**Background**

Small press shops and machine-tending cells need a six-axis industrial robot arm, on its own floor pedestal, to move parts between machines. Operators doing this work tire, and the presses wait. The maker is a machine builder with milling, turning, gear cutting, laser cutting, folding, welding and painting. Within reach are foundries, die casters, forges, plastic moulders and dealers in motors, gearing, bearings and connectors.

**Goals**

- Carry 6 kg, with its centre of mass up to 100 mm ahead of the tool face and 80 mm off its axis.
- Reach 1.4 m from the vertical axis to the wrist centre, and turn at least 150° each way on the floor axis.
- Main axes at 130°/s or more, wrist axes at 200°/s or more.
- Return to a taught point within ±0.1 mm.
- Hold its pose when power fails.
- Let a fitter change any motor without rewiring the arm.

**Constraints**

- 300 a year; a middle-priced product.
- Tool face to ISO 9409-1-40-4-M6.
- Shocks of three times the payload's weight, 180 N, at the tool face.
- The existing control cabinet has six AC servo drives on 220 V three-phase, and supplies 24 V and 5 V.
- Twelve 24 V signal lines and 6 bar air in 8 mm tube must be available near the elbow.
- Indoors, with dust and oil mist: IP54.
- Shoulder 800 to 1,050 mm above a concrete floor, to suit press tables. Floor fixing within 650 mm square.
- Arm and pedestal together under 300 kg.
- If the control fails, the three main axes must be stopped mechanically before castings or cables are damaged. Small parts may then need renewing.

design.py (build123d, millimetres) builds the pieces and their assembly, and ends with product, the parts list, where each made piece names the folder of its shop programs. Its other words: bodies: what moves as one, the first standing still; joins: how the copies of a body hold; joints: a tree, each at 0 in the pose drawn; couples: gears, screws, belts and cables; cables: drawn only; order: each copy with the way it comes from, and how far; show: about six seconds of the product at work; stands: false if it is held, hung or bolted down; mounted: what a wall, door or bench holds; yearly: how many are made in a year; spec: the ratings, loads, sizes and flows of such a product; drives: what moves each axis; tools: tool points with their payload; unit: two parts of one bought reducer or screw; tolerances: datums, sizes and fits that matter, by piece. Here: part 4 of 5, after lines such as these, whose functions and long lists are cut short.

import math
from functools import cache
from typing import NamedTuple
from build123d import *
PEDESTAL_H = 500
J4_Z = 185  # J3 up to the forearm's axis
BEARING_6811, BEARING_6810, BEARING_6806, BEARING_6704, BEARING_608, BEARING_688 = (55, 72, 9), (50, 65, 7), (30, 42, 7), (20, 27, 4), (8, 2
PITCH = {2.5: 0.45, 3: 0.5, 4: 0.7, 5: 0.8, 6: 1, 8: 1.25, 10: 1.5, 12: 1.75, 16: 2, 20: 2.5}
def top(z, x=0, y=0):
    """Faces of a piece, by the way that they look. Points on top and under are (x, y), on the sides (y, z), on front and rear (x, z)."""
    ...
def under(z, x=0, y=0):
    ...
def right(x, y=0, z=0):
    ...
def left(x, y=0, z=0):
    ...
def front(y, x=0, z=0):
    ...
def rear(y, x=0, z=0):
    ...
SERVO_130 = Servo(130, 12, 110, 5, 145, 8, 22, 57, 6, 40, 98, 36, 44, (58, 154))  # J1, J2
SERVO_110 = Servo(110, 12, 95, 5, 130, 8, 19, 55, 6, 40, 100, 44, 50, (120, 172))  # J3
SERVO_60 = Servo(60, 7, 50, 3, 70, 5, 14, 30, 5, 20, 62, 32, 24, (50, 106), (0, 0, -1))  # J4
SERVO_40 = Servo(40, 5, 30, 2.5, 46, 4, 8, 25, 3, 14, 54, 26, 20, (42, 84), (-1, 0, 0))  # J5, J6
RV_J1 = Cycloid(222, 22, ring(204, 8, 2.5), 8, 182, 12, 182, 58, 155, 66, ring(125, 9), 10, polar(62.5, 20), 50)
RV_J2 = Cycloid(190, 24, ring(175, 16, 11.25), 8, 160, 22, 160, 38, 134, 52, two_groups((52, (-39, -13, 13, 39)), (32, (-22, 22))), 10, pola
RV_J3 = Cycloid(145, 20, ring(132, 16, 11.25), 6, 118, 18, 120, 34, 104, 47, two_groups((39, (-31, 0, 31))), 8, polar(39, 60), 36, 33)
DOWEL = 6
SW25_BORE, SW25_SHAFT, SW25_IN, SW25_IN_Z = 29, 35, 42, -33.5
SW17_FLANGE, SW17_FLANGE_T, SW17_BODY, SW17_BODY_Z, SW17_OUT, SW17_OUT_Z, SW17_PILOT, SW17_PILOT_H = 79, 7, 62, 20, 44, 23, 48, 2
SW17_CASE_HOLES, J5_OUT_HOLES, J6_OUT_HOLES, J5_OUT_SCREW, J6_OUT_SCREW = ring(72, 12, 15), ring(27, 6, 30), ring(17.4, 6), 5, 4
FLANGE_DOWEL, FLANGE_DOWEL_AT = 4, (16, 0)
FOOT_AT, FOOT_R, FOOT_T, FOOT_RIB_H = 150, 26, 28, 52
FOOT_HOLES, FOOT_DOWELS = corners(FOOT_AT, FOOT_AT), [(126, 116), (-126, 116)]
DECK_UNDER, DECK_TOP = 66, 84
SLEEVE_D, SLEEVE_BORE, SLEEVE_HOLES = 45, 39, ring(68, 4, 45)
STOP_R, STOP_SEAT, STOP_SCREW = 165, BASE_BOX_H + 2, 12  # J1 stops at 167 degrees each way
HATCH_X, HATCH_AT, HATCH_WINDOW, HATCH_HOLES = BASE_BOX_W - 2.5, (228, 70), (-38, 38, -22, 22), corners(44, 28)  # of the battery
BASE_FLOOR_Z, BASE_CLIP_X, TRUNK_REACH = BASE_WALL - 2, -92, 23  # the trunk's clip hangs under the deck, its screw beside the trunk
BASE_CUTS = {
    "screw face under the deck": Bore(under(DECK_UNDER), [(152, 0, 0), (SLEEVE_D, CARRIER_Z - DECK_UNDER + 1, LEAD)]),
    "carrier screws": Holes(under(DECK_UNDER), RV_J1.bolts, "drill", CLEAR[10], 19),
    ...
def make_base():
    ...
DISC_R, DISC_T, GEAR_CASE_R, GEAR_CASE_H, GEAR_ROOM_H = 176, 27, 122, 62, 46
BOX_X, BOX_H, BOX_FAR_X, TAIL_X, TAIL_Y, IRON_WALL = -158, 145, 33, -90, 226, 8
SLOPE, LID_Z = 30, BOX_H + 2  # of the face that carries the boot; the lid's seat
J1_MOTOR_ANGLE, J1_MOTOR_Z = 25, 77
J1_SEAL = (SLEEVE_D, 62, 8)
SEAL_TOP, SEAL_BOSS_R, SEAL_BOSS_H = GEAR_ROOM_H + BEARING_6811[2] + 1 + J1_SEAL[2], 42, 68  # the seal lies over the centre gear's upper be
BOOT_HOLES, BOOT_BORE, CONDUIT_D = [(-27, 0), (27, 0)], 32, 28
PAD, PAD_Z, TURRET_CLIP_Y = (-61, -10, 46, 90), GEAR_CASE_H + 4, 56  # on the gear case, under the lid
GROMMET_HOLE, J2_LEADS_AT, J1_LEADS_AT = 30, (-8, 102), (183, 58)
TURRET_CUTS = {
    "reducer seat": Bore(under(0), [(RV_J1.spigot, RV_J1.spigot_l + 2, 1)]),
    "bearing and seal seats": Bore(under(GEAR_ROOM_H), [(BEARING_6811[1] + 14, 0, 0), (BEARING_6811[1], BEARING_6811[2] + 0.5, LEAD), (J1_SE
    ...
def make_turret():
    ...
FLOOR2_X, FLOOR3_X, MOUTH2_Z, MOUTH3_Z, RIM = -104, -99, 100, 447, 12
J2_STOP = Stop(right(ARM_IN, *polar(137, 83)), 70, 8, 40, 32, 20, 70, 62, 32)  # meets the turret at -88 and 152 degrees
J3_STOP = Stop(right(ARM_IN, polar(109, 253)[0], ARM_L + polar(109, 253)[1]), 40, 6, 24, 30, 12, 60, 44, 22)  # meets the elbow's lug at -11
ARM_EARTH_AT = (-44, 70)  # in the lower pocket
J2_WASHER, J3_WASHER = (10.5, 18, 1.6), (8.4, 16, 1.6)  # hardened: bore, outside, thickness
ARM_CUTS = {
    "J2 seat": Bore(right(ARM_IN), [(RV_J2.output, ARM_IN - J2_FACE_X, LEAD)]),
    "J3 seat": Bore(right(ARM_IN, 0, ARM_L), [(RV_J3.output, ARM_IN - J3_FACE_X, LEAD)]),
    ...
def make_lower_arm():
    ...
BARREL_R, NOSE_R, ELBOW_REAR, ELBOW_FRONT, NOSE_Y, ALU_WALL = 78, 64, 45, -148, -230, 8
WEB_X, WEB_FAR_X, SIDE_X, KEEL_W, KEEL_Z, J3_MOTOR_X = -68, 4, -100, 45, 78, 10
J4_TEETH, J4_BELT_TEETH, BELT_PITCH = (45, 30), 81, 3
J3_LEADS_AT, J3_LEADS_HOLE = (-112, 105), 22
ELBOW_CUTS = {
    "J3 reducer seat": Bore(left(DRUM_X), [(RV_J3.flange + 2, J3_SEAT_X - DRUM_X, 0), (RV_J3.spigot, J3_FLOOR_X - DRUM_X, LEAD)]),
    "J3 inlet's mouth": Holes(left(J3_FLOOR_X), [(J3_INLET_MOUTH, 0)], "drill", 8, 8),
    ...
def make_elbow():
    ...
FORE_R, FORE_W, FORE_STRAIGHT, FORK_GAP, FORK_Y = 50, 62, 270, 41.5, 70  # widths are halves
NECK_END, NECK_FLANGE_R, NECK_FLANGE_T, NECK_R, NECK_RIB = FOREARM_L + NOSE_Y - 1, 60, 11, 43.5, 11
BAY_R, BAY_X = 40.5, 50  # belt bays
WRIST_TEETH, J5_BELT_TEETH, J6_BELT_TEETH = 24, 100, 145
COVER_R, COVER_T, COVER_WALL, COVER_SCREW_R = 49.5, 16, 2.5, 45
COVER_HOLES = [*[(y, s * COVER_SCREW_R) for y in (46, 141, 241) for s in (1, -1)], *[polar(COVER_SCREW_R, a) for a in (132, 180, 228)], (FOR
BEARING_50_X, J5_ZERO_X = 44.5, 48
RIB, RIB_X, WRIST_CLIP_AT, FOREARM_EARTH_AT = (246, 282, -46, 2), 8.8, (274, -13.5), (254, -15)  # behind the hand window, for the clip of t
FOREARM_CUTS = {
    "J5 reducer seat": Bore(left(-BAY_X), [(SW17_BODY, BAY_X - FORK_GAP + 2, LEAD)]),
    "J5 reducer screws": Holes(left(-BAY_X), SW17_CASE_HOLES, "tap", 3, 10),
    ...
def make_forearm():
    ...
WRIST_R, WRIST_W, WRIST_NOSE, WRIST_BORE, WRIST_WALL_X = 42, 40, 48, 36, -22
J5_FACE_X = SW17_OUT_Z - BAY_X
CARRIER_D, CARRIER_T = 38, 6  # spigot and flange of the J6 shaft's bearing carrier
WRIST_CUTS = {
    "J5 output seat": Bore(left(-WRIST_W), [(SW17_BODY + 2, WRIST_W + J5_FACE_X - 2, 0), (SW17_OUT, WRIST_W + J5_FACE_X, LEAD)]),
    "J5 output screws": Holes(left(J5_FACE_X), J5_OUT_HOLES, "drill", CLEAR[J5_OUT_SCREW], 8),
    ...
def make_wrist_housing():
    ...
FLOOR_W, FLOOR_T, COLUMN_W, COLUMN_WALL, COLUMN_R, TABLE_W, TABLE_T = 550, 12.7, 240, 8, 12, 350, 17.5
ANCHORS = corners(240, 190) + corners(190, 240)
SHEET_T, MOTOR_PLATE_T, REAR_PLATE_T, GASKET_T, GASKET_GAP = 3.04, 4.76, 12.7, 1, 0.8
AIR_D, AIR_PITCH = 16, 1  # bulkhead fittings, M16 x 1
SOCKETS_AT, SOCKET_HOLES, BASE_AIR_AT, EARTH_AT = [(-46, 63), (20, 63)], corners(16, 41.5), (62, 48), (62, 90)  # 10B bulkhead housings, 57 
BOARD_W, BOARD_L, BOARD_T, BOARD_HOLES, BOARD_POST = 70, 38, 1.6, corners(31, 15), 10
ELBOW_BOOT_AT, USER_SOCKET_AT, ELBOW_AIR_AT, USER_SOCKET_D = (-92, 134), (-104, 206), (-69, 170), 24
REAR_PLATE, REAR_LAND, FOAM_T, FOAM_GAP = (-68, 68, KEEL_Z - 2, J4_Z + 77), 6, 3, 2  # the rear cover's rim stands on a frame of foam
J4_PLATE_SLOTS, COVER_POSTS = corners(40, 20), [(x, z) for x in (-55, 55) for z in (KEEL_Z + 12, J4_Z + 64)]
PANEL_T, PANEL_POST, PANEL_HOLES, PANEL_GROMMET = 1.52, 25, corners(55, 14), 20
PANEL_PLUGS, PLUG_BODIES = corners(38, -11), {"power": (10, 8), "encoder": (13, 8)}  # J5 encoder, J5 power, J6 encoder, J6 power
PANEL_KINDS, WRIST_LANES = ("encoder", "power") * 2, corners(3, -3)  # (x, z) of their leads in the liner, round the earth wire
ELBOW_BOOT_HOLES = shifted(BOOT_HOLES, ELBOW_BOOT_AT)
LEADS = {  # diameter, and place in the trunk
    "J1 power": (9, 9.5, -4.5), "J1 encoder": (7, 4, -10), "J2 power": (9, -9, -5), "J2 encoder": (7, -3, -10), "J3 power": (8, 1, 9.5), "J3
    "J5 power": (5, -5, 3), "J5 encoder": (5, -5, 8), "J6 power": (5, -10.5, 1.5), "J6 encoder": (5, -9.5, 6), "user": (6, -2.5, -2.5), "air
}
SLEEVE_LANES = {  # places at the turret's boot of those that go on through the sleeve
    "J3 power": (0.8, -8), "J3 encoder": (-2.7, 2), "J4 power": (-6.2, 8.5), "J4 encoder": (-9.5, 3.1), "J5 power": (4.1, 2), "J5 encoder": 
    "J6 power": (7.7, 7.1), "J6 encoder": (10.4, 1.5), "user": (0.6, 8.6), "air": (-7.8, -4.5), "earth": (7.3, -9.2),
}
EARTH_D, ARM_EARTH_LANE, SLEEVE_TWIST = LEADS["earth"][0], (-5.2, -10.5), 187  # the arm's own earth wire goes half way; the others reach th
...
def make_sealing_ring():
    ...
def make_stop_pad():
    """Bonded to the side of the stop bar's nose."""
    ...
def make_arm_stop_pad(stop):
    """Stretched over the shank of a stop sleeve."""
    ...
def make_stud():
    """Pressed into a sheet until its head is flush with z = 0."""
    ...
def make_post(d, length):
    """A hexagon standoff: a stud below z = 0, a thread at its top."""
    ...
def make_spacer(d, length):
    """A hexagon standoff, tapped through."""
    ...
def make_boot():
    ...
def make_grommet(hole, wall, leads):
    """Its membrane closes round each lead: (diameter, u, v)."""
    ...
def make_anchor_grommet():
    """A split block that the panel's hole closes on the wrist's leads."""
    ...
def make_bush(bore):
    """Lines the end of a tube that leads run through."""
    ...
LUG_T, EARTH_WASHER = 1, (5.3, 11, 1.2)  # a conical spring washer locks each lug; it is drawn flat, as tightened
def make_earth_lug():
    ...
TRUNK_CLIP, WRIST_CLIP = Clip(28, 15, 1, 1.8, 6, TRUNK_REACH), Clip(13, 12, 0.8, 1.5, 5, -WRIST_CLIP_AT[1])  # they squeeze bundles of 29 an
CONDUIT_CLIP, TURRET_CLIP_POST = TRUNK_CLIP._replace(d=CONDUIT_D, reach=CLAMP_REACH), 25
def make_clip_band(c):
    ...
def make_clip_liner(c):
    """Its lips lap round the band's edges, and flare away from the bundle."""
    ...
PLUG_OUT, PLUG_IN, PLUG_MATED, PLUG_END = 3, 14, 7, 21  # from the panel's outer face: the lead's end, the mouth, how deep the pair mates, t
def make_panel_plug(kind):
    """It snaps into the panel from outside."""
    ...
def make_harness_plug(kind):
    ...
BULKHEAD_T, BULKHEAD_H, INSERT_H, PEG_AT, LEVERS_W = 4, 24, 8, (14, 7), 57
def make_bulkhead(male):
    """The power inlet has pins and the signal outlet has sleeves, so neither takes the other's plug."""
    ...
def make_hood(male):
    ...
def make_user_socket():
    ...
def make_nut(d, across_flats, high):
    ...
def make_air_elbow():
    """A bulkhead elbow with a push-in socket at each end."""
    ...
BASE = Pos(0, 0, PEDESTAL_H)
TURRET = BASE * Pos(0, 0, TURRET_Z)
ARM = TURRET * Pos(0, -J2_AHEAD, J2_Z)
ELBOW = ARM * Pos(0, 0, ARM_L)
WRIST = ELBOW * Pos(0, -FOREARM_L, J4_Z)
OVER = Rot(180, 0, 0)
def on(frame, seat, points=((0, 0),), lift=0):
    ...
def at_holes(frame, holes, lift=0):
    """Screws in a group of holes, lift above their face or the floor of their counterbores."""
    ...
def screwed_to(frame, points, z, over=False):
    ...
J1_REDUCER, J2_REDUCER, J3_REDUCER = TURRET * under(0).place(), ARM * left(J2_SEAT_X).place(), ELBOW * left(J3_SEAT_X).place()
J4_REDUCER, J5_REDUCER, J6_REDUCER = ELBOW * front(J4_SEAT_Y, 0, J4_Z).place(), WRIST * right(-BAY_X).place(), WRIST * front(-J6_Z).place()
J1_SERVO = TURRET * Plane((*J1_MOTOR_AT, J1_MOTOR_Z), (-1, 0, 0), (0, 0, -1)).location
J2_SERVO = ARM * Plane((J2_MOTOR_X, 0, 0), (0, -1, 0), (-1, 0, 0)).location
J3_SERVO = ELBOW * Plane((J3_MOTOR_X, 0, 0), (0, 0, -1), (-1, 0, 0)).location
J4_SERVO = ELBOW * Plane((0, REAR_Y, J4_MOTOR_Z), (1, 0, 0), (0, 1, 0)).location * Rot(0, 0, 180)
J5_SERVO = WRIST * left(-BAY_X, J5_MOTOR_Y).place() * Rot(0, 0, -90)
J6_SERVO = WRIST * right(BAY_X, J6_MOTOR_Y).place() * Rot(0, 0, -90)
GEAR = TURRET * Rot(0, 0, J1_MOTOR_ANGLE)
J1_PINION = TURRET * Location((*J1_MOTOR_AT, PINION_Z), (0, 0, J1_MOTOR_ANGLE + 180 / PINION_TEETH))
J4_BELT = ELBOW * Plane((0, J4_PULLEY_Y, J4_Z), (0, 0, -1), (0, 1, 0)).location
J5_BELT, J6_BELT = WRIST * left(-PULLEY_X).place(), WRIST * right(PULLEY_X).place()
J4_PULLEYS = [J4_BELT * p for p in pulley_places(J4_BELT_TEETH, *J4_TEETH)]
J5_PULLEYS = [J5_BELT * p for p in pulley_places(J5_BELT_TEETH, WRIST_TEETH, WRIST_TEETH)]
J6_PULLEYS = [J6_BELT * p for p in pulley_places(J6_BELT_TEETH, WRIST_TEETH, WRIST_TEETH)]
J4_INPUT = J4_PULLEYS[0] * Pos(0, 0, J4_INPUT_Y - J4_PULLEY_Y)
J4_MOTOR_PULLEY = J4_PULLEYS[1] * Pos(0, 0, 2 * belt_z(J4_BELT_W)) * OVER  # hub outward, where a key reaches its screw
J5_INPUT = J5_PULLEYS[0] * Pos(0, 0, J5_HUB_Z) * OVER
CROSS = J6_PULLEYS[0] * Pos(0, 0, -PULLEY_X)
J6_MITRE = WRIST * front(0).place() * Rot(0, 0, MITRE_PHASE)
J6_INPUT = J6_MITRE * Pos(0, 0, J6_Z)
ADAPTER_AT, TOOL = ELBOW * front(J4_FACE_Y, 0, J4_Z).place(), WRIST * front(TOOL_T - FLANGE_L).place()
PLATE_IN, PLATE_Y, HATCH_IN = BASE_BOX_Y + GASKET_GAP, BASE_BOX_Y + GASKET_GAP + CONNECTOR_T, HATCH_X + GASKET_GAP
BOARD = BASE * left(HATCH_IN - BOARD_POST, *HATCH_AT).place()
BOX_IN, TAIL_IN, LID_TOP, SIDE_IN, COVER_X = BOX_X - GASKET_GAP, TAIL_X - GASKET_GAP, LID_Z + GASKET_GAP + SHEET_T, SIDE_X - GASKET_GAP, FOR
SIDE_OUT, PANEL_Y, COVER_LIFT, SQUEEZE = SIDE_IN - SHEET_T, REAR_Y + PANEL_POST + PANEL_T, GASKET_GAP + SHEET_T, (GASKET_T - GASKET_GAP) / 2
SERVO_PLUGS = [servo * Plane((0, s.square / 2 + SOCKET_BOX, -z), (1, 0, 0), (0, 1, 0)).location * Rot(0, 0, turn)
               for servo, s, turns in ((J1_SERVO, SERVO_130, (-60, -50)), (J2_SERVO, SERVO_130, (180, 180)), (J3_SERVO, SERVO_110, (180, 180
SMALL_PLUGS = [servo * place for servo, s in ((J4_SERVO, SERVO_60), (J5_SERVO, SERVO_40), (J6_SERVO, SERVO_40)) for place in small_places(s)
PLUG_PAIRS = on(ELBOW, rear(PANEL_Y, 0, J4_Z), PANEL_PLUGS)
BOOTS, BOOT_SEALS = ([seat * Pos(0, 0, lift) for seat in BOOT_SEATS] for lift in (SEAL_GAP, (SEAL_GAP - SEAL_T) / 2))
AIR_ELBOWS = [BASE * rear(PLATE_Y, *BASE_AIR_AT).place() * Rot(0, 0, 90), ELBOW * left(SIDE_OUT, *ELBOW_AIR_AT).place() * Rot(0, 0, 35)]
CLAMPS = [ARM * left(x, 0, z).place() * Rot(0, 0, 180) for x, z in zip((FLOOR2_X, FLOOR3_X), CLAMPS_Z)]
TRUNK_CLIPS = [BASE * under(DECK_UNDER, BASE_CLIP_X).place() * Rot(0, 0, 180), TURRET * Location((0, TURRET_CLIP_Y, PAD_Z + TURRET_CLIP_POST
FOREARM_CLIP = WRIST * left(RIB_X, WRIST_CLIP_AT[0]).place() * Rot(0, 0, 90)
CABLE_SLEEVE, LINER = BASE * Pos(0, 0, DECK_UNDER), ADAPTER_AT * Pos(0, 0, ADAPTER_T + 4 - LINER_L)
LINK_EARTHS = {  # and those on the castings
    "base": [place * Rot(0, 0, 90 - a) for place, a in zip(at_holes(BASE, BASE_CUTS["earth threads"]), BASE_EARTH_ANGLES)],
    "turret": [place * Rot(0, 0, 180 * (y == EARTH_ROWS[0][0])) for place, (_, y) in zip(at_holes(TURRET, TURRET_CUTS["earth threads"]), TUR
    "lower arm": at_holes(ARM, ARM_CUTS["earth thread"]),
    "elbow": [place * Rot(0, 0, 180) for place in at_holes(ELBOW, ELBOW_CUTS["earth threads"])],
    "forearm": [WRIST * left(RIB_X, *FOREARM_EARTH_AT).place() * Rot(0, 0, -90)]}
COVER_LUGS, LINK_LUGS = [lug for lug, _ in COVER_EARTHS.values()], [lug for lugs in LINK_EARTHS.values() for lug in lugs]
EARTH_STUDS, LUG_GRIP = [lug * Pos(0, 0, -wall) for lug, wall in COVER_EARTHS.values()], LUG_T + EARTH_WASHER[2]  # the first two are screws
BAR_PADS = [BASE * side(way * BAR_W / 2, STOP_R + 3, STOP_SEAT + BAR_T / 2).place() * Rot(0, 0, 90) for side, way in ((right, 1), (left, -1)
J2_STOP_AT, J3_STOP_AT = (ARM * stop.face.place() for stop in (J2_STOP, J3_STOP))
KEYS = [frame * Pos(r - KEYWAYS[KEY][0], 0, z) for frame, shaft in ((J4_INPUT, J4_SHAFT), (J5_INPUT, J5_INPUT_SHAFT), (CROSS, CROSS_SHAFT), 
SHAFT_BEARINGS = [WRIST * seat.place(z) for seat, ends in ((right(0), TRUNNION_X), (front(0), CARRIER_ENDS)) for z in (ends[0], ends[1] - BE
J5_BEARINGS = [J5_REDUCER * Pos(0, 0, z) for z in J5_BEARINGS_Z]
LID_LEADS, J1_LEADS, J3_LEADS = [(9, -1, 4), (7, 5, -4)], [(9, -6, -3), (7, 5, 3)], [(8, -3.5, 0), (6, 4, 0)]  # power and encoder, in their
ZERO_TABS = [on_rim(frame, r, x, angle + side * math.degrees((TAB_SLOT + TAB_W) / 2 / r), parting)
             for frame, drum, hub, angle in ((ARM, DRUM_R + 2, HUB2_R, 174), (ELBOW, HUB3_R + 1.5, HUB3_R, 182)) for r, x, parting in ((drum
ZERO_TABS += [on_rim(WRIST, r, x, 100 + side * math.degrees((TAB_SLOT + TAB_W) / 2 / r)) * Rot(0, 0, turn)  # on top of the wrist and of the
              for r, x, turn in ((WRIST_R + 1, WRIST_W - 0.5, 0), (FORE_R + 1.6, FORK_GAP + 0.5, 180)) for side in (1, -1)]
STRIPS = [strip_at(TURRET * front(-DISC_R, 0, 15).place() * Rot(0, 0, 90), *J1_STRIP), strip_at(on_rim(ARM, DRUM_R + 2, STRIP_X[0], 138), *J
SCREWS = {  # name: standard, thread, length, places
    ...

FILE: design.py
    "J6 case screw": ("ISO4762", 3, 20, at_holes(WRIST, WRIST_CUTS["J6 reducer screws"], CARRIER_T + SW17_FLANGE_T)),
    "Flange screw": ("ISO4762", J6_OUT_SCREW, 12, screwed_to(TOOL, J6_OUT_HOLES, 6)),
    "Near cover screw": ("ISO4762", 3, 16, on(WRIST, left(-COVER_X), COVER_HOLES, COVER_T - COVER_SINK)),
    "Far cover screw": ("ISO4762", 3, 16, on(WRIST, right(COVER_X), COVER_HOLES, COVER_T - COVER_SINK)),
}
PAINTED = ["Stop pin", "Lifting thread plug", "J2 carrier screw", "J3 carrier screw", "Neck screw", "J6 case screw"]  # with the links
PLATED = ["Plate earth screw", "Casting earth screw"]
O_RINGS = {  # name: bore, places; each lies in the middle of the gap that squeezes it
    "Sleeve O-ring": (51, on(BASE, under(DECK_UNDER), lift=-1)),
    "Large servo O-ring": (116, [J1_SERVO * Pos(0, 0, 1), J2_SERVO * Pos(0, 0, 1)]),
    "J3 servo O-ring": (100, [J3_SERVO * Pos(0, 0, 1)]),
    "J5 output O-ring": (36, on(WRIST, left(J5_FACE_X), lift=-1)),
    "Trunnion O-ring": (WRIST_BORE - 4.5, on(WRIST, right(TRUNNION_RING_X))),
    "Bearing carrier O-ring": (42, on(WRIST, front(-WRIST_NOSE), lift=-1)),
    **{f"{j} case O-ring": (c.spigot - 4.5, [frame * Pos(0, 0, 1 - c.spigot_l / 2)]) for j, c, frame in (("J1", RV_J1, J1_REDUCER), ("J2", RV_J2, J2_REDUCER), ("J3", RV_J3, J3_REDUCER))},
    **{f"{j} carrier O-ring": (c.output - 12, [frame * Pos(0, 0, c.output_z - 1)]) for j, c, frame in (("J1", RV_J1, J1_REDUCER), ("J2", RV_J2, J2_REDUCER), ("J3", RV_J3, J3_REDUCER))},
}
JOINT_DOWELS = [*at_holes(BASE, BASE_CUTS["carrier dowel"], -8), *at_holes(ARM, ARM_CUTS["J2 dowel"], -8), *at_holes(ARM, ARM_CUTS["J3 dowel"], -8),
                *at_holes(ELBOW, ELBOW_CUTS["rear plate dowels"], -8), *at_holes(WRIST, FOREARM_CUTS["neck dowel"], -8)]
GREASE_PLUGS = [*at_holes(BASE, BASE_CUTS["drain"]), *at_holes(TURRET, TURRET_CUTS["filler"]), *at_holes(ARM, ARM_CUTS["J2 grease outlet"]), *at_holes(TURRET, TURRET_CUTS["J2 grease inlet"]),
                *at_holes(ARM, ARM_CUTS["J3 grease outlet"]), *at_holes(ELBOW, ELBOW_CUTS["J3 grease inlet"]), *at_holes(WRIST, WRIST_CUTS["grease plugs"])]
FOOT_PINS = at_holes(BASE, BASE_CUTS["foot dowels"], -FOOT_DOWEL_OUT)


def screws(name):
    *size, places = SCREWS[name]
    return [place * make_screw(*size) for place in places]


def o_rings(name):
    bore, places = O_RINGS[name]
    return [place * make_o_ring(bore) for place in places]


if __name__ == "__main__":
    cover, gasket, motor_plate, mitre, boot, air = make_forearm_cover(), make_cover_gasket(), make_wrist_motor_plate(), make_mitre_gear(), make_boot(), make_air_elbow()
    grease_plug, anchor, lug, tab, stop_pad = make_grease_plug(), make_floor_anchor(), make_earth_lug(), make_zero_tab(), make_stop_pad()
    assembly = Compound(children=[
        Location() * make_floor_plate(),  # Floor plate-1
        Pos(0, 0, FLOOR_T) * make_column(),  # Column-1
        Pos(0, 0, FLOOR_T + COLUMN_L) * make_column_cap(),  # Column cap-1
        Pos(0, 0, PEDESTAL_H - TABLE_T) * make_top_plate(),  # Top plate-1
        *[place * anchor for place in top(FLOOR_T).spots(ANCHORS)],  # Floor anchor
        BASE * make_base(),  # Base-1
        FOOT_PINS[0] * make_dowel(12, FOOT_DOWEL_L),  # Foot dowel-1
        FOOT_PINS[1] * make_diamond_dowel(),  # Diamond dowel-1
        *[place * make_washer(17, 30, 3) for seat in (top(FOOT_T - 2), under(-TABLE_T)) for place in on(BASE, seat, FOOT_HOLES)],  # Foot washer
        *[place * make_nut(16, 24, 14.8) for place in on(BASE, under(-TABLE_T), FOOT_HOLES, 3)],  # Foot nut
        BASE * front(PLATE_Y).place() * make_connector_plate(),  # Connector plate-1
        BASE * rear(PLATE_Y, *SOCKETS_AT[0]).place() * make_bulkhead(True),  # Base socket-1
        BASE * rear(PLATE_Y, *SOCKETS_AT[0]).place(BULKHEAD_H) * make_hood(False),  # Base plug-1
        BASE * rear(PLATE_Y, *SOCKETS_AT[1]).place() * make_bulkhead(False),  # Signal socket-1
        BASE * rear(PLATE_Y, *SOCKETS_AT[1]).place(BULKHEAD_H) * make_hood(True),  # Signal plug-1
        BASE * front(PLATE_IN + SQUEEZE).place() * make_connector_gasket(),  # Connector gasket-1
        BASE * right(HATCH_X - SQUEEZE, *HATCH_AT).place() * make_hatch_gasket(),  # Hatch gasket-1
        BASE * right(HATCH_IN, *HATCH_AT).place() * make_battery_hatch(),  # Battery hatch-1
        *[place * make_spacer(3, BOARD_POST) for place in screwed_to(BOARD, BOARD_HOLES, -BOARD_POST)],  # Board post
        BOARD * make_battery_board(),  # Battery board-1
        *[place * lug for place in COVER_LUGS + LINK_LUGS],  # Earth lug
        *[place * Pos(0, 0, LUG_T) * make_washer(*EARTH_WASHER) for place in COVER_LUGS + LINK_LUGS],  # Earth washer
        *[place * make_stud() for place in EARTH_STUDS[2:]],  # Earth stud
        *[place * Pos(0, 0, LUG_GRIP) * make_nut(5, 8, 4.7) for place in COVER_LUGS],  # Earth nut
        *[place * make_clip_band(TRUNK_CLIP) for place in TRUNK_CLIPS],  # Trunk clip band
        *[place * make_clip_liner(TRUNK_CLIP) for place in TRUNK_CLIPS],  # Trunk clip liner
        TRUNK_CLIPS[1] * Pos(TRUNK_REACH, 0, -TURRET_CLIP_POST) * make_post(TRUNK_CLIP.screw, TURRET_CLIP_POST),  # Turret clip post-1
        CABLE_SLEEVE * make_cable_sleeve(),  # Cable sleeve-1
        *[CABLE_SLEEVE * end.place() * make_bush(SLEEVE_BORE) for end in (under(SLEEVE.inside[0][1]), top(SLEEVE_L))],  # Sleeve bush
        J1_REDUCER * make_cycloid_carrier(RV_J1),  # J1 reducer carrier-1
        J1_REDUCER * make_cycloid_case(RV_J1),  # J1 reducer case-1
        GEAR * make_j1_centre_shaft(),  # J1 reducer input-1
        GEAR * Pos(0, 0, GEAR_Z) * make_centre_gear(),  # Centre gear-1

        TURRET * Pos(0, 0, GEAR_ROOM_H) * make_bearing_ring(BEARING_6811, True),  # Gear bearing outer ring-1
        TURRET * Pos(0, 0, GEAR_ROOM_H) * make_bearing_ring(BEARING_6811, False),  # Gear bearing inner ring-1
        J1_PINION * make_j1_pinion(),  # J1 pinion-1
        TURRET * make_turret(),  # Turret-1
        TURRET * under(SEAL_TOP).place() * make_lip_seal(*J1_SEAL),  # Lip seal-1
        TURRET * right(BOX_IN - SHEET_T).place() * make_box_cover(),  # Box cover-1
        TURRET * right(BOX_IN - SQUEEZE).place() * make_box_gasket(),  # Box gasket-1
        TURRET * right(TAIL_IN - SHEET_T).place() * make_tail_cover(),  # Tail cover-1
        TURRET * right(TAIL_IN - SQUEEZE).place() * make_tail_gasket(),  # Tail gasket-1
        TURRET * top(LID_TOP - SHEET_T).place() * make_turret_lid(),  # Turret lid-1
        TURRET * top(LID_Z - SQUEEZE).place() * make_lid_gasket(),  # Lid gasket-1
        TURRET * top(LID_TOP, *J2_LEADS_AT).place() * make_grommet(GROMMET_HOLE, SHEET_T, LID_LEADS),  # Lid grommet-1
        TURRET * right(BOX_FAR_X, *J1_LEADS_AT).place() * make_grommet(GROMMET_HOLE, IRON_WALL + 1, J1_LEADS),  # Turret grommet-1
        ELBOW * right(KEEL_W, *J3_LEADS_AT).place() * make_grommet(J3_LEADS_HOLE, ALU_WALL, J3_LEADS),  # Elbow grommet-1
        *[place * make_servo_stator(SERVO_130) for place in (J1_SERVO, J2_SERVO)],  # Large servo stator
        *[place * make_servo_brake(SERVO_130) for place in (J1_SERVO, J2_SERVO)],  # Large servo brake
        *[place * make_servo_encoder(SERVO_130) for place in (J1_SERVO, J2_SERVO)],  # Large servo encoder
        *[place * make_servo_rotor(SERVO_130) for place in (J1_PINION * Pos(0, 0, J1_MOTOR_Z - PINION_Z) * OVER, J2_SERVO)],  # Large servo rotor
        J2_REDUCER * make_cycloid_case(RV_J2),  # J2 reducer case-1
        J2_REDUCER * make_cycloid_carrier(RV_J2),  # J2 reducer carrier-1
        J2_SERVO * make_input_gear(RV_J2, SERVO_130),  # J2 reducer input gear-1
        ARM * make_lower_arm(),  # Lower arm-1
        *[place * make_washer(*J2_WASHER) for place in at_holes(ARM, ARM_CUTS["J2 screws"])],  # J2 carrier washer
        *[place * make_washer(*J3_WASHER) for place in at_holes(ARM, ARM_CUTS["J3 screws"])],  # J3 carrier washer
        *[place * tab for place in ZERO_TABS],  # Zero tab
        STRIPS[0] * make_axis_strip(*J1_STRIP),  # J1 axis strip-1
        STRIPS[1] * make_axis_strip(*J2_STRIP),  # J2 axis strip-1
        STRIPS[2] * make_axis_strip(*J3_STRIP),  # J3 axis strip-1
        *[place * make_clip_band(CONDUIT_CLIP) for place in CLAMPS],  # Conduit clamp
        *[place * make_clip_liner(CONDUIT_CLIP) for place in CLAMPS],  # Conduit clamp liner
        ELBOW * make_elbow(),  # Elbow-1
        J3_REDUCER * make_cycloid_case(RV_J3),  # J3 reducer case-1
        J3_REDUCER * make_cycloid_carrier(RV_J3),  # J3 reducer carrier-1
        J3_SERVO * make_input_gear(RV_J3, SERVO_110),  # J3 reducer input gear-1
        J3_SERVO * make_servo_stator(SERVO_110),  # J3 servo stator-1
        J3_SERVO * make_servo_brake(SERVO_110),  # J3 servo brake-1
        J3_SERVO * make_servo_encoder(SERVO_110),  # J3 servo encoder-1
        J3_SERVO * make_servo_rotor(SERVO_110),  # J3 servo rotor-1
        *[place * make_servo_plug("power") for place in SERVO_PLUGS[::2]],  # Servo power plug
        *[place * make_servo_plug("encoder") for place in SERVO_PLUGS[1::2]],  # Servo encoder plug
        *[place * make_small_plug("power") for place in SMALL_PLUGS[::2]],  # Small power plug
        *[place * make_small_plug("encoder") for place in SMALL_PLUGS[1::2]],  # Small encoder plug
        ELBOW * right(SIDE_OUT).place() * make_elbow_plate(),  # Elbow plate-1
        ELBOW * right(SIDE_IN - SQUEEZE).place() * make_elbow_gasket(),  # Elbow gasket-1
        ELBOW * left(SIDE_OUT, *USER_SOCKET_AT).place() * make_user_socket(),  # User socket-1
        ELBOW * right(SIDE_IN, *USER_SOCKET_AT).place() * make_nut(USER_SOCKET_D, 30, 4),  # User socket nut-1
        *[place * boot for place in BOOTS],  # Conduit boot
        BOOT_SEALS[0] * make_turret_boot_seal(),  # Turret boot seal-1
        BOOT_SEALS[1] * make_elbow_boot_seal(),  # Elbow boot seal-1
        *[place * make_nut(5, 8, 4.7) for place in on(ELBOW, right(SIDE_IN), ELBOW_BOOT_HOLES)],  # Boot nut
        *[place * air for place in AIR_ELBOWS],  # Air fitting
        *[place * make_nut(AIR_D, 19, 2.5) for place in (BASE * front(PLATE_IN, *BASE_AIR_AT).place(), ELBOW * right(SIDE_IN, *ELBOW_AIR_AT).place())],  # Air fitting nut
        ELBOW * front(REAR_Y).place() * make_rear_plate(),  # Rear plate-1
        ELBOW * front(REAR_Y + FOAM_T).place() * make_rear_gasket(),  # Rear gasket-1
        ELBOW * front(J4_BEARING_Y, 0, J4_Z).place() * make_shaft_guard(),  # Shaft guard-1
        *[place * make_post(4, PANEL_POST) for place in on(ELBOW, rear(REAR_Y, 0, J4_Z), PANEL_HOLES)],  # Panel post
        ELBOW * front(PANEL_Y, 0, J4_Z).place() * make_plug_panel(),  # Plug panel-1
        ELBOW * rear(PANEL_Y, 0, J4_Z).place() * make_anchor_grommet(),  # Anchor grommet-1
        *[place * make_panel_plug("encoder") for place in PLUG_PAIRS[::2]],  # Encoder panel plug
        *[place * make_harness_plug("encoder") for place in PLUG_PAIRS[::2]],  # Encoder harness plug
        *[place * make_panel_plug("power") for place in PLUG_PAIRS[1::2]],  # Power panel plug
        *[place * make_harness_plug("power") for place in PLUG_PAIRS[1::2]],  # Power harness plug
        *[place * make_post(4, TRAY_POST) for place in on(ELBOW, rear(REAR_Y), COVER_POSTS)],  # Cover post
        ELBOW * front(REAR_Y + TRAY_POST + TRAY_T, 0, TRAY_MIDDLE).place() * make_rear_cover(),  # Rear cover-1
        J4_SERVO * make_servo_stator(SERVO_60),  # J4 servo stator-1
        J4_SERVO * make_servo_brake(SERVO_60),  # J4 servo brake-1
        J4_SERVO * make_servo_encoder(SERVO_60),  # J4 servo encoder-1
        J4_PULLEYS[1] * Pos(0, 0, REAR_Y - J4_PULLEY_Y) * make_servo_rotor(SERVO_60),  # J4 servo rotor-1
        J4_SERVO * make_j4_motor_plate(),  # J4 motor plate-1
        J4_MOTOR_PULLEY * make_pulley(J4_SERVO_PULLEY),  # J4 servo pulley-1
        J4_PULLEYS[0] * make_pulley(J4_SHAFT_PULLEY),  # J4 shaft pulley-1
        J4_BELT * make_belt(J4_BELT_TEETH, *J4_TEETH, J4_BELT_W),  # J4 belt-1
        J4_INPUT * make_j4_shaft(),  # J4 shaft-1
        J4_INPUT * make_j4_hub(),  # J4 hub-1
        J4_INPUT * Pos(0, 0, J4_END) * make_bearing_ring(BEARING_6704, True),  # Liner bearing outer ring-1
        J4_INPUT * Pos(0, 0, J4_END) * make_bearing_ring(BEARING_6704, False),  # Liner bearing inner ring-1
        ELBOW * rear(J4_BEARING_Y, 0, J4_Z).place() * make_bearing_ring(BEARING_6806, True),  # J4 bearing outer ring-1
        ELBOW * rear(J4_BEARING_Y, 0, J4_Z).place() * make_bearing_ring(BEARING_6806, False),  # J4 bearing inner ring-1
        J4_REDUCER * make_sw25_housing(),  # J4 reducer housing-1
        J4_REDUCER * make_sw25_output(),  # J4 reducer flexspline-1
        J4_INPUT * Pos(0, 0, SW25_IN_Z) * OVER * make_sw25_input(),  # J4 reducer wave generator-1
        ADAPTER_AT * make_forearm_adapter(),  # Forearm adapter-1
        LINER * make_cable_liner(),  # Cable liner-1
        *[place * make_bush(LINER_BORE) for place in (LINER * OVER, LINER * Pos(0, 0, LINER_L))],  # Liner bush
        WRIST * make_forearm(),  # Forearm-1
        FOREARM_CLIP * make_clip_band(WRIST_CLIP),  # Wrist clip band-1
        FOREARM_CLIP * make_clip_liner(WRIST_CLIP),  # Wrist clip liner-1
        *[WRIST * seat.place() * gasket for seat in (left(SQUEEZE - FORE_W), right(FORE_W - SQUEEZE))],  # Cover gasket
        *[WRIST * seat.place() * cover for seat in (left(-COVER_X), right(COVER_X))],  # Forearm cover
        *[place * make_servo_stator(SERVO_40) for place in (J5_SERVO, J6_SERVO)],  # Wrist servo stator
        *[place * make_servo_brake(SERVO_40) for place in (J5_SERVO, J6_SERVO)],  # Wrist servo brake
        *[place * make_servo_encoder(SERVO_40) for place in (J5_SERVO, J6_SERVO)],  # Wrist servo encoder
        *[place * Pos(0, 0, BAY_X - PULLEY_X) * make_servo_rotor(SERVO_40) for place in (J5_PULLEYS[1], J6_PULLEYS[1])],  # Wrist servo rotor
        *[place * Rot(0, 0, 90) * motor_plate for place in (J5_SERVO, J6_SERVO)],  # Wrist motor plate
        *[place * make_pulley(WRIST_PULLEY) for place in (J5_PULLEYS[0], J6_PULLEYS[0])],  # Wrist pulley
        *[place * make_pulley(WRIST_SERVO_PULLEY) for place in (J5_PULLEYS[1], J6_PULLEYS[1])],  # Wrist servo pulley
        *[place * make_key() for place in KEYS],  # Drive key
        J5_BELT * make_belt(J5_BELT_TEETH, WRIST_TEETH, WRIST_TEETH, WRIST_BELT_W),  # J5 belt-1
        J6_BELT * make_belt(J6_BELT_TEETH, WRIST_TEETH, WRIST_TEETH, WRIST_BELT_W),  # J6 belt-1
        J5_REDUCER * make_sw17_housing("J5"),  # J5 reducer housing-1
        J5_REDUCER * make_sw17_output("J5"),  # J5 reducer flexspline-1
        J5_INPUT * make_j5_input(),  # J5 reducer wave generator-1
        *[place * make_bearing_ring(BEARING_688, True) for place in J5_BEARINGS],  # J5 input bearing outer ring
        *[place * make_bearing_ring(BEARING_688, False) for place in J5_BEARINGS],  # J5 input bearing inner ring
        WRIST * make_wrist_housing(),  # Wrist housing-1
        WRIST * right(0).place() * make_wrist_trunnion(),  # Wrist trunnion-1
        WRIST * right(BEARING_50_X).place() * make_bearing_ring(BEARING_6810, True),  # Wrist bearing outer ring-1
        WRIST * right(BEARING_50_X).place() * make_bearing_ring(BEARING_6810, False),  # Wrist bearing inner ring-1
        *[place * make_bearing_ring(BEARING_608, True) for place in SHAFT_BEARINGS],  # Shaft bearing outer ring
        *[place * make_bearing_ring(BEARING_608, False) for place in SHAFT_BEARINGS],  # Shaft bearing inner ring
        WRIST * left(WRIST_SEAL_X).place() * make_lip_seal(*WRIST_SEAL),  # Cross shaft seal-1
        CROSS * make_cross_shaft(),  # Cross shaft-1
        CROSS * Pos(0, 0, TRUNNION_X[1]) * make_pulley_spacer(),  # Pulley spacer-1
        *[place * mitre for place in (CROSS, J6_MITRE)],  # Mitre gear
        J6_REDUCER * make_sw17_housing("J6"),  # J6 reducer housing-1
        J6_REDUCER * make_sw17_output("J6"),  # J6 reducer flexspline-1
        J6_INPUT * make_j6_input(),  # J6 reducer wave generator-1
        WRIST * front(0).place() * make_bearing_carrier(),  # Bearing carrier-1
        J6_MITRE * Pos(0, 0, MITRE_BACK) * make_mitre_shim(),  # Mitre shim-1
        TOOL * make_tool_flange(),  # Tool flange-1
        TOOL * Pos(*FLANGE_DOWEL_AT, -5) * make_dowel(FLANGE_DOWEL, 10),  # Flange dowel-1
        *[place * make_dowel(DOWEL, 16) for place in JOINT_DOWELS],  # Dowel
        *[place * make_sealing_ring() for place in GREASE_PLUGS],  # Sealing ring
        *[place * Pos(0, 0, 1) * grease_plug for place in GREASE_PLUGS],  # Grease plug
        J2_STOP_AT * make_shoulder_stop_sleeve(),  # Shoulder stop sleeve-1
        J2_STOP_AT * Pos(0, 0, 1) * make_arm_stop_pad(J2_STOP),  # Shoulder stop pad-1
        J3_STOP_AT * make_stop_sleeve(),  # Stop sleeve-1
        J3_STOP_AT * Pos(0, 0, 1) * make_arm_stop_pad(J3_STOP),  # Arm stop pad-1
        BASE * Pos(0, 0, STOP_SEAT) * make_stop_bar(),  # Stop bar-1
        *[place * stop_pad for place in BAR_PADS],  # Stop pad
        *o_rings("Sleeve O-ring"),  # Sleeve O-ring
        *o_rings("Large servo O-ring"),  # Large servo O-ring
        *o_rings("J3 servo O-ring"),  # J3 servo O-ring
        *o_rings("J1 case O-ring"),  # J1 case O-ring
        *o_rings("J1 carrier O-ring"),  # J1 carrier O-ring
        *o_rings("J2 case O-ring"),  # J2 case O-ring
        *o_rings("J2 carrier O-ring"),  # J2 carrier O-ring
        *o_rings("J3 case O-ring"),  # J3 case O-ring
        *o_rings("J3 carrier O-ring"),  # J3 carrier O-ring
        *o_rings("J5 output O-ring"),  # J5 output O-ring
        *o_rings("Trunnion O-ring"),  # Trunnion O-ring
        *o_rings("Bearing carrier O-ring"),  # Bearing carrier O-ring
        *screws("Top plate screw"),  # Top plate screw
        *screws("Foot bolt"),  # Foot bolt
        *screws("J1 carrier screw"),  # J1 carrier screw
        *screws("Sleeve screw"),  # Sleeve screw
        *screws("Connector plate screw"),  # Connector plate screw
        *screws("Socket screw"),  # Socket screw
        *screws("Plate earth screw"),  # Plate earth screw
        *screws("Casting earth screw"),  # Casting earth screw
        *screws("Fixture plug"),  # Fixture plug
        *screws("Base stop screw"),  # Base stop screw
        *screws("Shoulder stop screw"),  # Shoulder stop screw
        *screws("Arm stop screw"),  # Arm stop screw
        *screws("Hatch screw"),  # Hatch screw
        *screws("Board screw"),  # Board screw
        *screws("Board post screw"),  # Board post screw
        *screws("J1 case screw"),  # J1 case screw
        *screws("Centre gear screw"),  # Centre gear screw
        *screws("Pinion set screw"),  # Pinion set screw
        *screws("Stop pin"),  # Stop pin
        *screws("Lifting thread plug"),  # Lifting thread plug
        *screws("J1 servo screw"),  # J1 servo screw
        *screws("J2 servo screw"),  # J2 servo screw
        *screws("J2 case screw"),  # J2 case screw
        *screws("J2 input gear screw"),  # J2 input gear screw
        *screws("Box cover screw"),  # Box cover screw
        *screws("Tail cover screw"),  # Tail cover screw
        *screws("Lid screw"),  # Lid screw
        *screws("Trunk clamp screw"),  # Trunk clamp screw
        *screws("Turret boot screw"),  # Turret boot screw
        *screws("J2 carrier screw"),  # J2 carrier screw
        *screws("J3 carrier screw"),  # J3 carrier screw
        *screws("Clamp screw"),  # Clamp screw
        *screws("J3 case screw"),  # J3 case screw
        *screws("J3 servo screw"),  # J3 servo screw
        *screws("J3 input gear screw"),  # J3 input gear screw
        *screws("Elbow plate screw"),  # Elbow plate screw
        *screws("Elbow boot screw"),  # Elbow boot screw
        *screws("J4 case screw"),  # J4 case screw
        *screws("J4 shaft screw"),  # J4 shaft screw
        *screws("Rear plate screw"),  # Rear plate screw
        *screws("Panel screw"),  # Panel screw
        *screws("J4 servo screw"),  # J4 servo screw
        *screws("J4 plate screw"),  # J4 plate screw
        *screws("J4 shaft set screw"),  # J4 shaft set screw
        *screws("J4 servo set screw"),  # J4 servo set screw
        *screws("Rear cover screw"),  # Rear cover screw
        *screws("Adapter screw"),  # Adapter screw
        *screws("Neck screw"),  # Neck screw
        *screws("J5 case screw"),  # J5 case screw
        *screws("J5 output screw"),  # J5 output screw
        *screws("J5 servo screw"),  # J5 servo screw
        *screws("J6 servo screw"),  # J6 servo screw
        *screws("J5 plate screw"),  # J5 plate screw
        *screws("J6 plate screw"),  # J6 plate screw
        *screws("Pulley set screw"),  # Pulley set screw
        *screws("Mitre set screw"),  # Mitre set screw
        *screws("Wrist clip screw"),  # Wrist clip screw
        *screws("Trunnion screw"),  # Trunnion screw
        *screws("J6 case screw"),  # J6 case screw
        *screws("Flange screw"),  # Flange screw
        *screws("Near cover screw"),  # Near cover screw
        *screws("Far cover screw"),  # Far cover screw
    ])


def every(*names):
    """All copies of these screws and O-rings, the first of other pieces."""
    count = lambda name: len((SCREWS.get(name) or O_RINGS.get(name) or [[0]])[-1])
    return [copy for name in names for copy in ([name] if name[-1].isdigit() and "-" in name[-3:] else [f"{name}-{k + 1}" for k in range(count(name))])]


def some(name, *numbers):
    return [f"{name}-{k}" for k in numbers]


def rings(bearing, k=1):
    return [f"{bearing} {ring_} ring-{k}" for ring_ in ("outer", "inner")]


def servo(name, k=1):
    return [f"{name} servo {part}-{k}" for part in ("stator", "brake", "encoder")]


def servo_plugs(size, *numbers):
    return [copy for kind in KINDS for copy in some(f"{size} {kind} plug", *numbers)]


def link_numbers(link):
    """The numbers of the earth screws in a link's casting."""
    return [k + 1 for k, owner in enumerate(owner for owner, lugs in LINK_EARTHS.items() for _ in lugs) if owner == link]


def link_lugs(name, link):
    return some(name, *[len(COVER_LUGS) + k for k in link_numbers(link)])


def link_earths(link):
    return link_lugs("Earth lug", link) + link_lugs("Earth washer", link) + some("Casting earth screw", *link_numbers(link))


def cover_earths(*numbers):
    return [copy for k in numbers for copy in (f"Plate earth screw-{k}" if k < 3 else f"Earth stud-{k - 2}", f"Earth lug-{k}", f"Earth washer-{k}", f"Earth nut-{k}")]


def put(copies, way=None, travel=40, **more):
    return {"put": every(*([copies] if isinstance(copies, str) else copies)), **({"from": list(way), "travel": travel} if way else {}), **more}


def fit(group, way, travel):
    return {"put": ["@" + group], "from": list(way), "travel": travel}


def axis_of(place):
    return [round(v, 6) for v in place.z_axis.direction]


def drive(name, *numbers):
    """Screws go in along their own axes."""
    _, _, length, places = SCREWS[name]
    return put(some(name, *numbers) if numbers else name, axis_of(places[numbers[0] - 1 if numbers else 0]), length + 3)


def earth_link(link, way, travel):
    return [put(link_lugs("Earth lug", link), way, travel), put(link_lugs("Earth washer", link), way, travel), drive("Casting earth screw", *link_numbers(link))]


def earth_cover(k):
    """The stud from outside, then lug, washer and nut from inside."""
    (stud, *rest), way = cover_earths(k), axis_of(COVER_LUGS[k - 1])
    return [put(stud, axis_of(COVER_LUGS[k - 1] * OVER), 20), *[put(copy, way, 15) for copy in rest]]


def dowel_pair(holes, position):
    """Datums and bands of two dowel holes: the face that they stand on, the first hole, then the second."""
    first, second = holes.face.spots(holes.at)
    inside = [spot(place, 0, 0, -4) for place in (first, second)]
    return {"datums": [spot(first, 0, holes.d), *inside], "features": [{"at": at, "size": "H7", "position": position} for at in inside]}


def key_in(k):
    return put(f"Drive key-{k}", axis_of(KEYS[k - 1] * Rot(0, 90, 0)), 5)


def made(folder, material, finish):
    return {"folder": folder, "material": material, "finish": finish}


def bought(name, material, finish, grams, **more):
    return {"bought": name, "material": material, "finish": finish, "grams": grams, **more}

def servo_pieces(name, sold_as, s, grams):
    foot = s.square / 2 + SOCKET_BOX
    power, encoder = ([{"male": True, "d": SOCKET_D[kind], "pitch": SOCKET_PITCH, "from": [0, foot, -z], "to": [0, foot + SOCKET_H, -z]}] if s.large else [] for kind, z in zip(KINDS, s.sockets))
    own = {"stator": [], "brake": [], "stator" if s.sockets[0] < s.stator_l else "brake": power, "encoder": encoder, "rotor": threads([(0, 0)], 6, s.shaft_l, s.shaft_l - 16) if s.large else []}
    return {f"{name} servo {part}": bought(sold_as, "aluminium" if part == "encoder" else "steel", "bright steel" if part == "rotor" else BLACK, round(grams * share), threads=own[part])
            for part, share in (("stator", 0.55), ("rotor", 0.22), ("brake", 0.17), ("encoder", 0.06))}


def cycloid_pieces(joint, sold_as, c, case, carrier):
    return {f"{joint} reducer case": bought(sold_as, "alloy steel", "grey steel", case),
            f"{joint} reducer carrier": bought(sold_as, "alloy steel", "bright steel", carrier, threads=threads(flipped(c.bolts), c.bolt, c.output_z, c.output_z - 22))}


def wave_pieces(joint, sold_as, finish, grams, out_threads, in_threads=()):
    return {f"{joint} reducer housing": bought(sold_as, "alloy steel", finish, grams[0]), f"{joint} reducer flexspline": bought(sold_as, "alloy steel", "bright steel", grams[1], threads=out_threads),
            f"{joint} reducer wave generator": bought(sold_as, "alloy steel", "bright steel", grams[2], threads=list(in_threads))}


def pulley_piece(p, grams):
    return bought(f"toothed pulley 3M, {p.teeth} teeth, for a {p.width} mm belt, {'with' if p.flanged else 'without'} flanges, bore {p.bore} with a {p.key} mm keyway", "aluminium 6061", "aluminium", grams,
                  threads=[side_thread(PULLEY_SCREW, p.hub_r - PULLEY_SCREW_L, p.hub_r, PULLEY_HUB_L / 2)])


def bearing_pieces(name, number, size, grams):
    return {f"{name} {ring_} ring": bought(f"ball bearing {number}, {size[0]} x {size[1]} x {size[2]}", "bearing steel", "ground steel", grams / 2) for ring_ in ("outer", "inner")}


def clip_pieces(band, liner, c, grams):
    sold_as = f"rubber-lined P-clip DIN 3016, for {c.d} mm, band {c.width} wide, M{c.screw}"
    return {band: bought(sold_as, "steel", "zinc steel", grams[0]), liner: bought(sold_as, "rubber", "black rubber", grams[1])}


def post_piece(d, length, grams):
    return bought(f"hexagon standoff M{d} x {length}, with a stud", "steel", "zinc steel", grams, threads=threads([(0, 0)], d, 0, -2 * d, True) + threads([(0, 0)], d, length, length - 2.2 * d))


def side_thread(d, r0, r1, z):
    return {"male": False, "d": d, "pitch": PITCH[d], "from": [r0, 0, z], "to": [r1, 0, z]}


def spot(frame, *point):
    return [round(v, 3) for v in (frame * Pos(*point)).position]


def hinge(name, parent, child, frame, axis, span=None):
    return {"name": name, "type": "hinge", "on": parent, "moves": child, "at": spot(frame, 0, 0, 0), "axis": list(axis), **({"range": list(span)} if span else {})}


def course(bend, *legs):
    """(body, point, direction) at both ends of each bend. legs: (body, frame, corner, corner, ...); a corner is rounded to the bend radius, or as far as its neighbours leave room."""
    bodies, points = zip(*[(body, (frame * Pos(*p)).position) for body, frame, *way in legs for p in way])
    runs = [b - a for a, b in zip(points, points[1:])]
    ways = [run.normalized() for run in runs]
    turns = [0, *[math.tan(math.radians(a.get_angle(b)) / 2) for a, b in zip(ways, ways[1:])], 0]
    radii = [min(bend, run.length / max(a + b, 1e-6)) for run, a, b in zip(runs, turns, turns[1:])]
    stops = [(bodies[0], points[0], ways[0])]
    for k in range(1, len(runs)):
        reach = min(radii[k - 1], radii[k]) * turns[k]
        stops += [(bodies[k], points[k] - ways[k - 1] * reach, ways[k - 1]), (bodies[k], points[k] + ways[k] * reach, ways[k])]
    return stops + [(bodies[-1], points[-1], ways[-1])]


def abreast(stops, u, v):
    """The course of a lead that lies (u, v) off the middle of its bundle; u starts along x."""
    side, lead = Vector(1, 0, 0), []
    for (_, _, before), (body, point, way) in zip([stops[0], *stops], stops):
        if before.get_angle(way) > 0.01:
            side = side.rotate(Axis((0, 0, 0), before.cross(way)), before.get_angle(way))
        lead.append((body, point + side * u + way.cross(side) * v, way))
    return lead


def onward(stops, d, straight, *legs):
    """Leads a course on: straight ahead to its next corner, then along legs."""
    body, point, way = stops[-1]
    return stops + course(4 * d, (body, Location(), point, point + way * straight), *legs)[1:]


def backward(stops):
    return [(body, point, -way) for body, point, way in stops[::-1]]


def cable(d, stops, finish="black rubber"):
    kept = [a for a, b in zip(stops, stops[1:]) if (a[1] - b[1]).length > 1] + stops[-1:]
    return {"d": d, "finish": finish, "through": [[body, [round(v, 2) for v in point], [round(v, 4) for v in way]] for body, point, way in kept]}


X, Y, Z, NX, NY, NZ = (1, 0, 0), (0, 1, 0), (0, 0, 1), (-1, 0, 0), (0, -1, 0), (0, 0, -1)
YELLOW, BLACK = "#f7a800 paint", "#1b1c1f paint"
IRON, CAST_AL, SHEET, SHAFT_STEEL, TOUGH_STEEL = "ductile iron", "aluminium A356", "mild steel S235", "steel C45", "alloy steel 42CrMo4"
J1_UNIT = "cycloidal reducer, hollow size 50, 32.54 to 1, 490 N m, with angular-contact bearings"
J2_UNIT = "cycloidal reducer, size 40, 121 to 1, 412 N m, with angular-contact bearings and input gear"
J3_UNIT = "cycloidal reducer, size 20, 105 to 1, 167 N m, with angular-contact bearings and input gear"
J5_UNIT = "strain wave reducer, size 17 with a keyed input shaft in two ball bearings, 80 to 1, 22 N m, with crossed roller bearing"
POWER_CONNECTOR = "heavy-duty connector 10B, 42 poles and earth, 250 V 10 A, pins in the housing, two locking levers, IP65"
SIGNAL_CONNECTOR = "heavy-duty connector 10B, 42 poles and screen, 250 V 10 A, pins in the hood, two locking levers, IP65"
FLOOR_ANCHORS = some("Floor anchor", *range(1, len(ANCHORS) + 1))
J2_WASHERS, J3_WASHERS = (some(f"{j} carrier washer", *range(1, len(c.bolts) + 1)) for j, c in (("J2", RV_J2), ("J3", RV_J3)))
PANEL_HALVES, HARNESS_HALVES = (some(f"Encoder {half} plug", 1, 2) + some(f"Power {half} plug", 1, 2) for half in ("panel", "harness"))
J1_RATIO, J2_RATIO, J3_RATIO, J4_RATIO, J5_RATIO, J6_RATIO = 32.54, 121, 105, 50, 80, 50


# The controller stands in a cabinet of its own, with the main breaker, a fuse for each rail, the six servo drivers, which guard their motors against overload,
# the brake outputs, and the contactors that the stop button drops.
# Rails from the cabinet: 220 V three-phase to each servo (J1, J2: 18 A peak; J3: 10.5 A; J4: 5 A; J5, J6: 3.3 A); J1 to J3 have 1.5 mm2 and two poles a phase;
# 24 V 3 A to the six brakes. Each power lead holds its servo's phases, brake pair and earth core: 39 poles of the power connector, and three poles for the earth cores;
# 5 V 1 A and a serial pair to each encoder, and twelve wires at 24 V 1 A to the user socket: 36 poles of the signal connector;
# 3.6 V, 0.4 mA from the battery board to the encoders' turn counters, joined to their leads behind that connector; air at 6 bar to the elbow.
# Every lead runs unbroken from the base's connector to its servo; only those of J5 and J6 part, at the plug panel, so that the forearm comes off.
# Leads are threaded with bare crimped contacts, which then click into their housings. They are torsion leads for 360 degrees a metre:
# J1 twists them over 0.5 m between two lined clips, J4 over 0.52 m between the panel's grommet and the forearm's clip.
# The trunk winds from its clip under the deck to the connector plate
TERMINALS_Y, ARCH_Y, BUNDLE_BEND = PLATE_Y - 12, PANEL_Y + PLUG_OUT + 15.5, 36
LOW_Z, HIGH_Z = DECK_UNDER - TRUNK_CLIP.middle, PAD_Z + TURRET_CLIP_POST + TRUNK_CLIP.middle
LOW_X, HIGH_X = (floor - CONDUIT_CLIP.middle for floor in (FLOOR2_X, FLOOR3_X))
PAST_BOSS = [(LOW_X, 0, 106), (LOW_X - 1, -20, 147)]  # the conduit swerves round the boss of the J2 stop
SERVICE_LOOP = [(-13, 192, 44), (-13, 154, 44), (70, 154, 30), (70, 78, 26)]
TRUNK = course(BUNDLE_BEND + 2, ("base", BASE, *SERVICE_LOOP, (BASE_CLIP_X, 78, LOW_Z - 3), (BASE_CLIP_X, 22, LOW_Z), (BASE_CLIP_X, -22, LOW_Z), (BASE_CLIP_X, -92, 28), (0, -92, 18), (0, 0, 18)),
               ("turret", TURRET, (0, 0, HIGH_Z), (0, TURRET_CLIP_Y + 8, HIGH_Z)))
FEED = course(BUNDLE_BEND, ("turret", TURRET, (0, TURRET_CLIP_Y + 8, HIGH_Z), (0, 100, HIGH_Z), (-118, 92, 90)), ("turret", BOOTS[0], (0, 0, -50), (0, 0, 0)))
# The conduit is a soft fabric sleeve round loose leads: at the ends of J2's range it bends to about R 50, six diameters of its thickest lead
CONDUIT = course(4 * CONDUIT_D, ("turret", BOOTS[0], (0, 0, 0), (0, 0, 40)), ("lower arm", ARM, (-152, 24, -78), (-150, -25, -17), (LOW_X, 0, 49), *PAST_BOSS, (HIGH_X, 0, 400), (HIGH_X, 0, 516)),
                 ("elbow", ELBOW, (-228, 0, 48), (-186, *ELBOW_BOOT_AT), (SIDE_OUT - SEAL_GAP, *ELBOW_BOOT_AT)))


def ahead(frame, place, start, way, *distances):
    """Points on the straight line on which a lead leaves its plug or lug, in a frame's coordinates."""
    return [tuple((frame.inverse() * place * Pos(Vector(start) + Vector(way) * s)).position) for s in distances]


def into_plug(k, frame, straight):
    return ahead(frame, SERVO_PLUGS[k], (PLUG_REACH, 0, PLUG_H), X, straight, 0)


def into_small_plug(k, frame, straight):
    return ahead(frame, SMALL_PLUGS[k], (SMALL_PLUG_REACH, 0, SMALL_PLUG_H / 2), X, straight, 0)


def into_lug(lug, frame, straight=10):
    return ahead(frame, lug, (0, -15, 2.5), NY, straight, 0)


def from_base(name, end=None, grip=0):
    """A lead from its terminal on the connector plate, in two even bends to the trunk, and through J1 to the turret's clip."""
    d, u, v = LEADS[name]
    lead = abreast(backward(TRUNK), u, -v)
    (x, z), lane = SOCKETS_AT[0 if name.endswith("power") else 1], lead[-1][1] - TRUNK[0][1]
    x, y, z = end or (x + 1.2 * lane.X, TERMINALS_Y, z + 2.2 * lane.Z)
    gap = (BASE * Pos(x, y, z)).position - lead[-1][1]
    corner = gap.length ** 2 / gap.Y / 4
    return backward(onward(lead, d, corner, ("base", BASE, (x, y - corner, z), (x, y + grip, z))))


def in_sleeve(u, v):
    """A lead from the last bend under the turret's boot, through its seal and the sleeve, to the elbow's."""
    return backward(abreast(backward(FEED[-3:]), u, -v)) + abreast(CONDUIT, u, v)


def turret_lead(name, straight, *corners_):
    d = LEADS[name][0]
    return cable(d, onward(from_base(name), d, straight, ("turret", TURRET, *corners_)))


def elbow_lead(name, straight, *corners_, finish="black rubber", **start):
    d, u, v = LEADS[name]
    lead = from_base(name, **start) + abreast(FEED[:-3], u, v) + in_sleeve(*SLEEVE_LANES[name])
    return cable(d, onward(lead, d, straight, ("elbow", ELBOW, *corners_)), finish)


def into_panel(k, y):
    x, v = PANEL_PLUGS[k]
    return (x, y, J4_Z + v), (x, PANEL_Y - PLUG_END, J4_Z + v)


def through_j4(x, z):
    return ("elbow", ELBOW, (x, ARCH_Y, J4_Z + z), (x, PANEL_Y - 5, J4_Z + z)), ("forearm", WRIST, (x, NECK_END - 20, z))


def wrist_lead(k, plug, straight, *corners_):
    """From the plug panel through its grommet and the liner to the forearm's clip, and on to a servo."""
    (u, v), (x, z) = PANEL_PLUGS[k], WRIST_LANES[k]
    return cable(5, course(20, ("elbow", ELBOW, (u, PANEL_Y + PLUG_OUT, J4_Z + v), (u, ARCH_Y, J4_Z + v)), *through_j4(x, z), ("forearm", WRIST, (x, WRIST_CLIP_AT[0] - straight, z), *corners_, *into_small_plug(plug, WRIST, 16))))


def earth_wire(body, frame, first, *corners_, last):
    """From one lug to another on the same link: (lug, straight length) at each end."""
    return course(4 * EARTH_D, (body, frame, *into_lug(first[0], frame, first[1])[::-1], *corners_, *into_lug(last[0], frame, last[1])))


def earth_in_sleeve(lug, lane):
    return backward(onward(backward(in_sleeve(*lane)), EARTH_D, 20, ("turret", TURRET, *into_lug(lug, TURRET, 14))))


POWER_EARTHS = [(SOCKETS_AT[0][0], TERMINALS_Y, SOCKETS_AT[0][1] + end) for end in (29, -29)]  # the two earth screws of the power connector
BASE_LUGS, TURRET_LUGS, (ARM_LUG,), ELBOW_LUGS, (FOREARM_LUG,) = LINK_EARTHS.values()
PLATE_LUG, BOX_LUG, TAIL_LUG, LID_LUG, SIDE_LUG, TRAY_LUG = COVER_LUGS
EARTH_WIRES = [  # those of the covers have slack for taking them off
    course(4 * EARTH_D, ("base", BASE, POWER_EARTHS[1], (SOCKETS_AT[0][0], 258, 34), (-78, 230, 20), (-78, 116, 20), (-54, 116, 20), (-54, 215, 20), (-74, 215, 56), (-60, 125, 58), (-16, 90, 57), *into_lug(BASE_LUGS[1], BASE, 5))),
    earth_wire("base", BASE, (BASE_LUGS[0], 5), (46, 80, 57), (62, 166, 60), (62, 166, 106), (62, 256, 106), (40, 256, 106), (40, 176, 106), (46, 176, 74), (54, 250, 62), last=(PLATE_LUG, 12)),
    onward(from_base("earth", end=POWER_EARTHS[0]), EARTH_D, 10, ("turret", TURRET, (2, 114, 74), *into_lug(TURRET_LUGS[3], TURRET, 19))),
    earth_wire("turret", TURRET, (TURRET_LUGS[0], 10), (-128, 100, 48), (-128, 0, 45), (-150, 0, 70), (-150, 52, 70), last=(BOX_LUG, 20)),
    earth_wire("turret", TURRET, (TURRET_LUGS[1], 35), (-46, 130, 42), (-46, 208, 42), (-66, 190, 60), last=(TAIL_LUG, 24)),
    earth_wire("turret", TURRET, (TURRET_LUGS[2], 110), (-50, 205, 112), (-50, 126, 112), last=(LID_LUG, 28)),
    onward(earth_in_sleeve(TURRET_LUGS[4], ARM_EARTH_LANE)[:-10], EARTH_D, 25, ("lower arm", ARM, (-114, ARM_EARTH_AT[0], 156), (-114, ARM_EARTH_AT[0], 104), *into_lug(ARM_LUG, ARM, 5))),
    onward(earth_in_sleeve(TURRET_LUGS[5], SLEEVE_LANES["earth"]), EARTH_D, 34, ("elbow", ELBOW, (-50, -66, 214), (-7, -30, 220), *into_lug(ELBOW_LUGS[1], ELBOW, 12))),
    earth_wire("elbow", ELBOW, (ELBOW_LUGS[0], 12), (-20, -30, 224), (-40, -62, 230), (-66, -128, 230), (-72, -128, 184), (-72, -85, 184), last=(SIDE_LUG, 12)),
    earth_wire("elbow", ELBOW, (ELBOW_LUGS[3], 12), (20, 70, 220), (20, 70, 250), (-40, 72, 250), (-40, 102, 246), last=(TRAY_LUG, 40)),
    course(4 * EARTH_D, ("elbow", ELBOW, *into_lug(ELBOW_LUGS[2], ELBOW, 12)[::-1], (6, ARCH_Y, 220)), *through_j4(0, 0), ("forearm", WRIST, (0, 228, 0), *into_lug(FOREARM_LUG, WRIST, 11))),
]
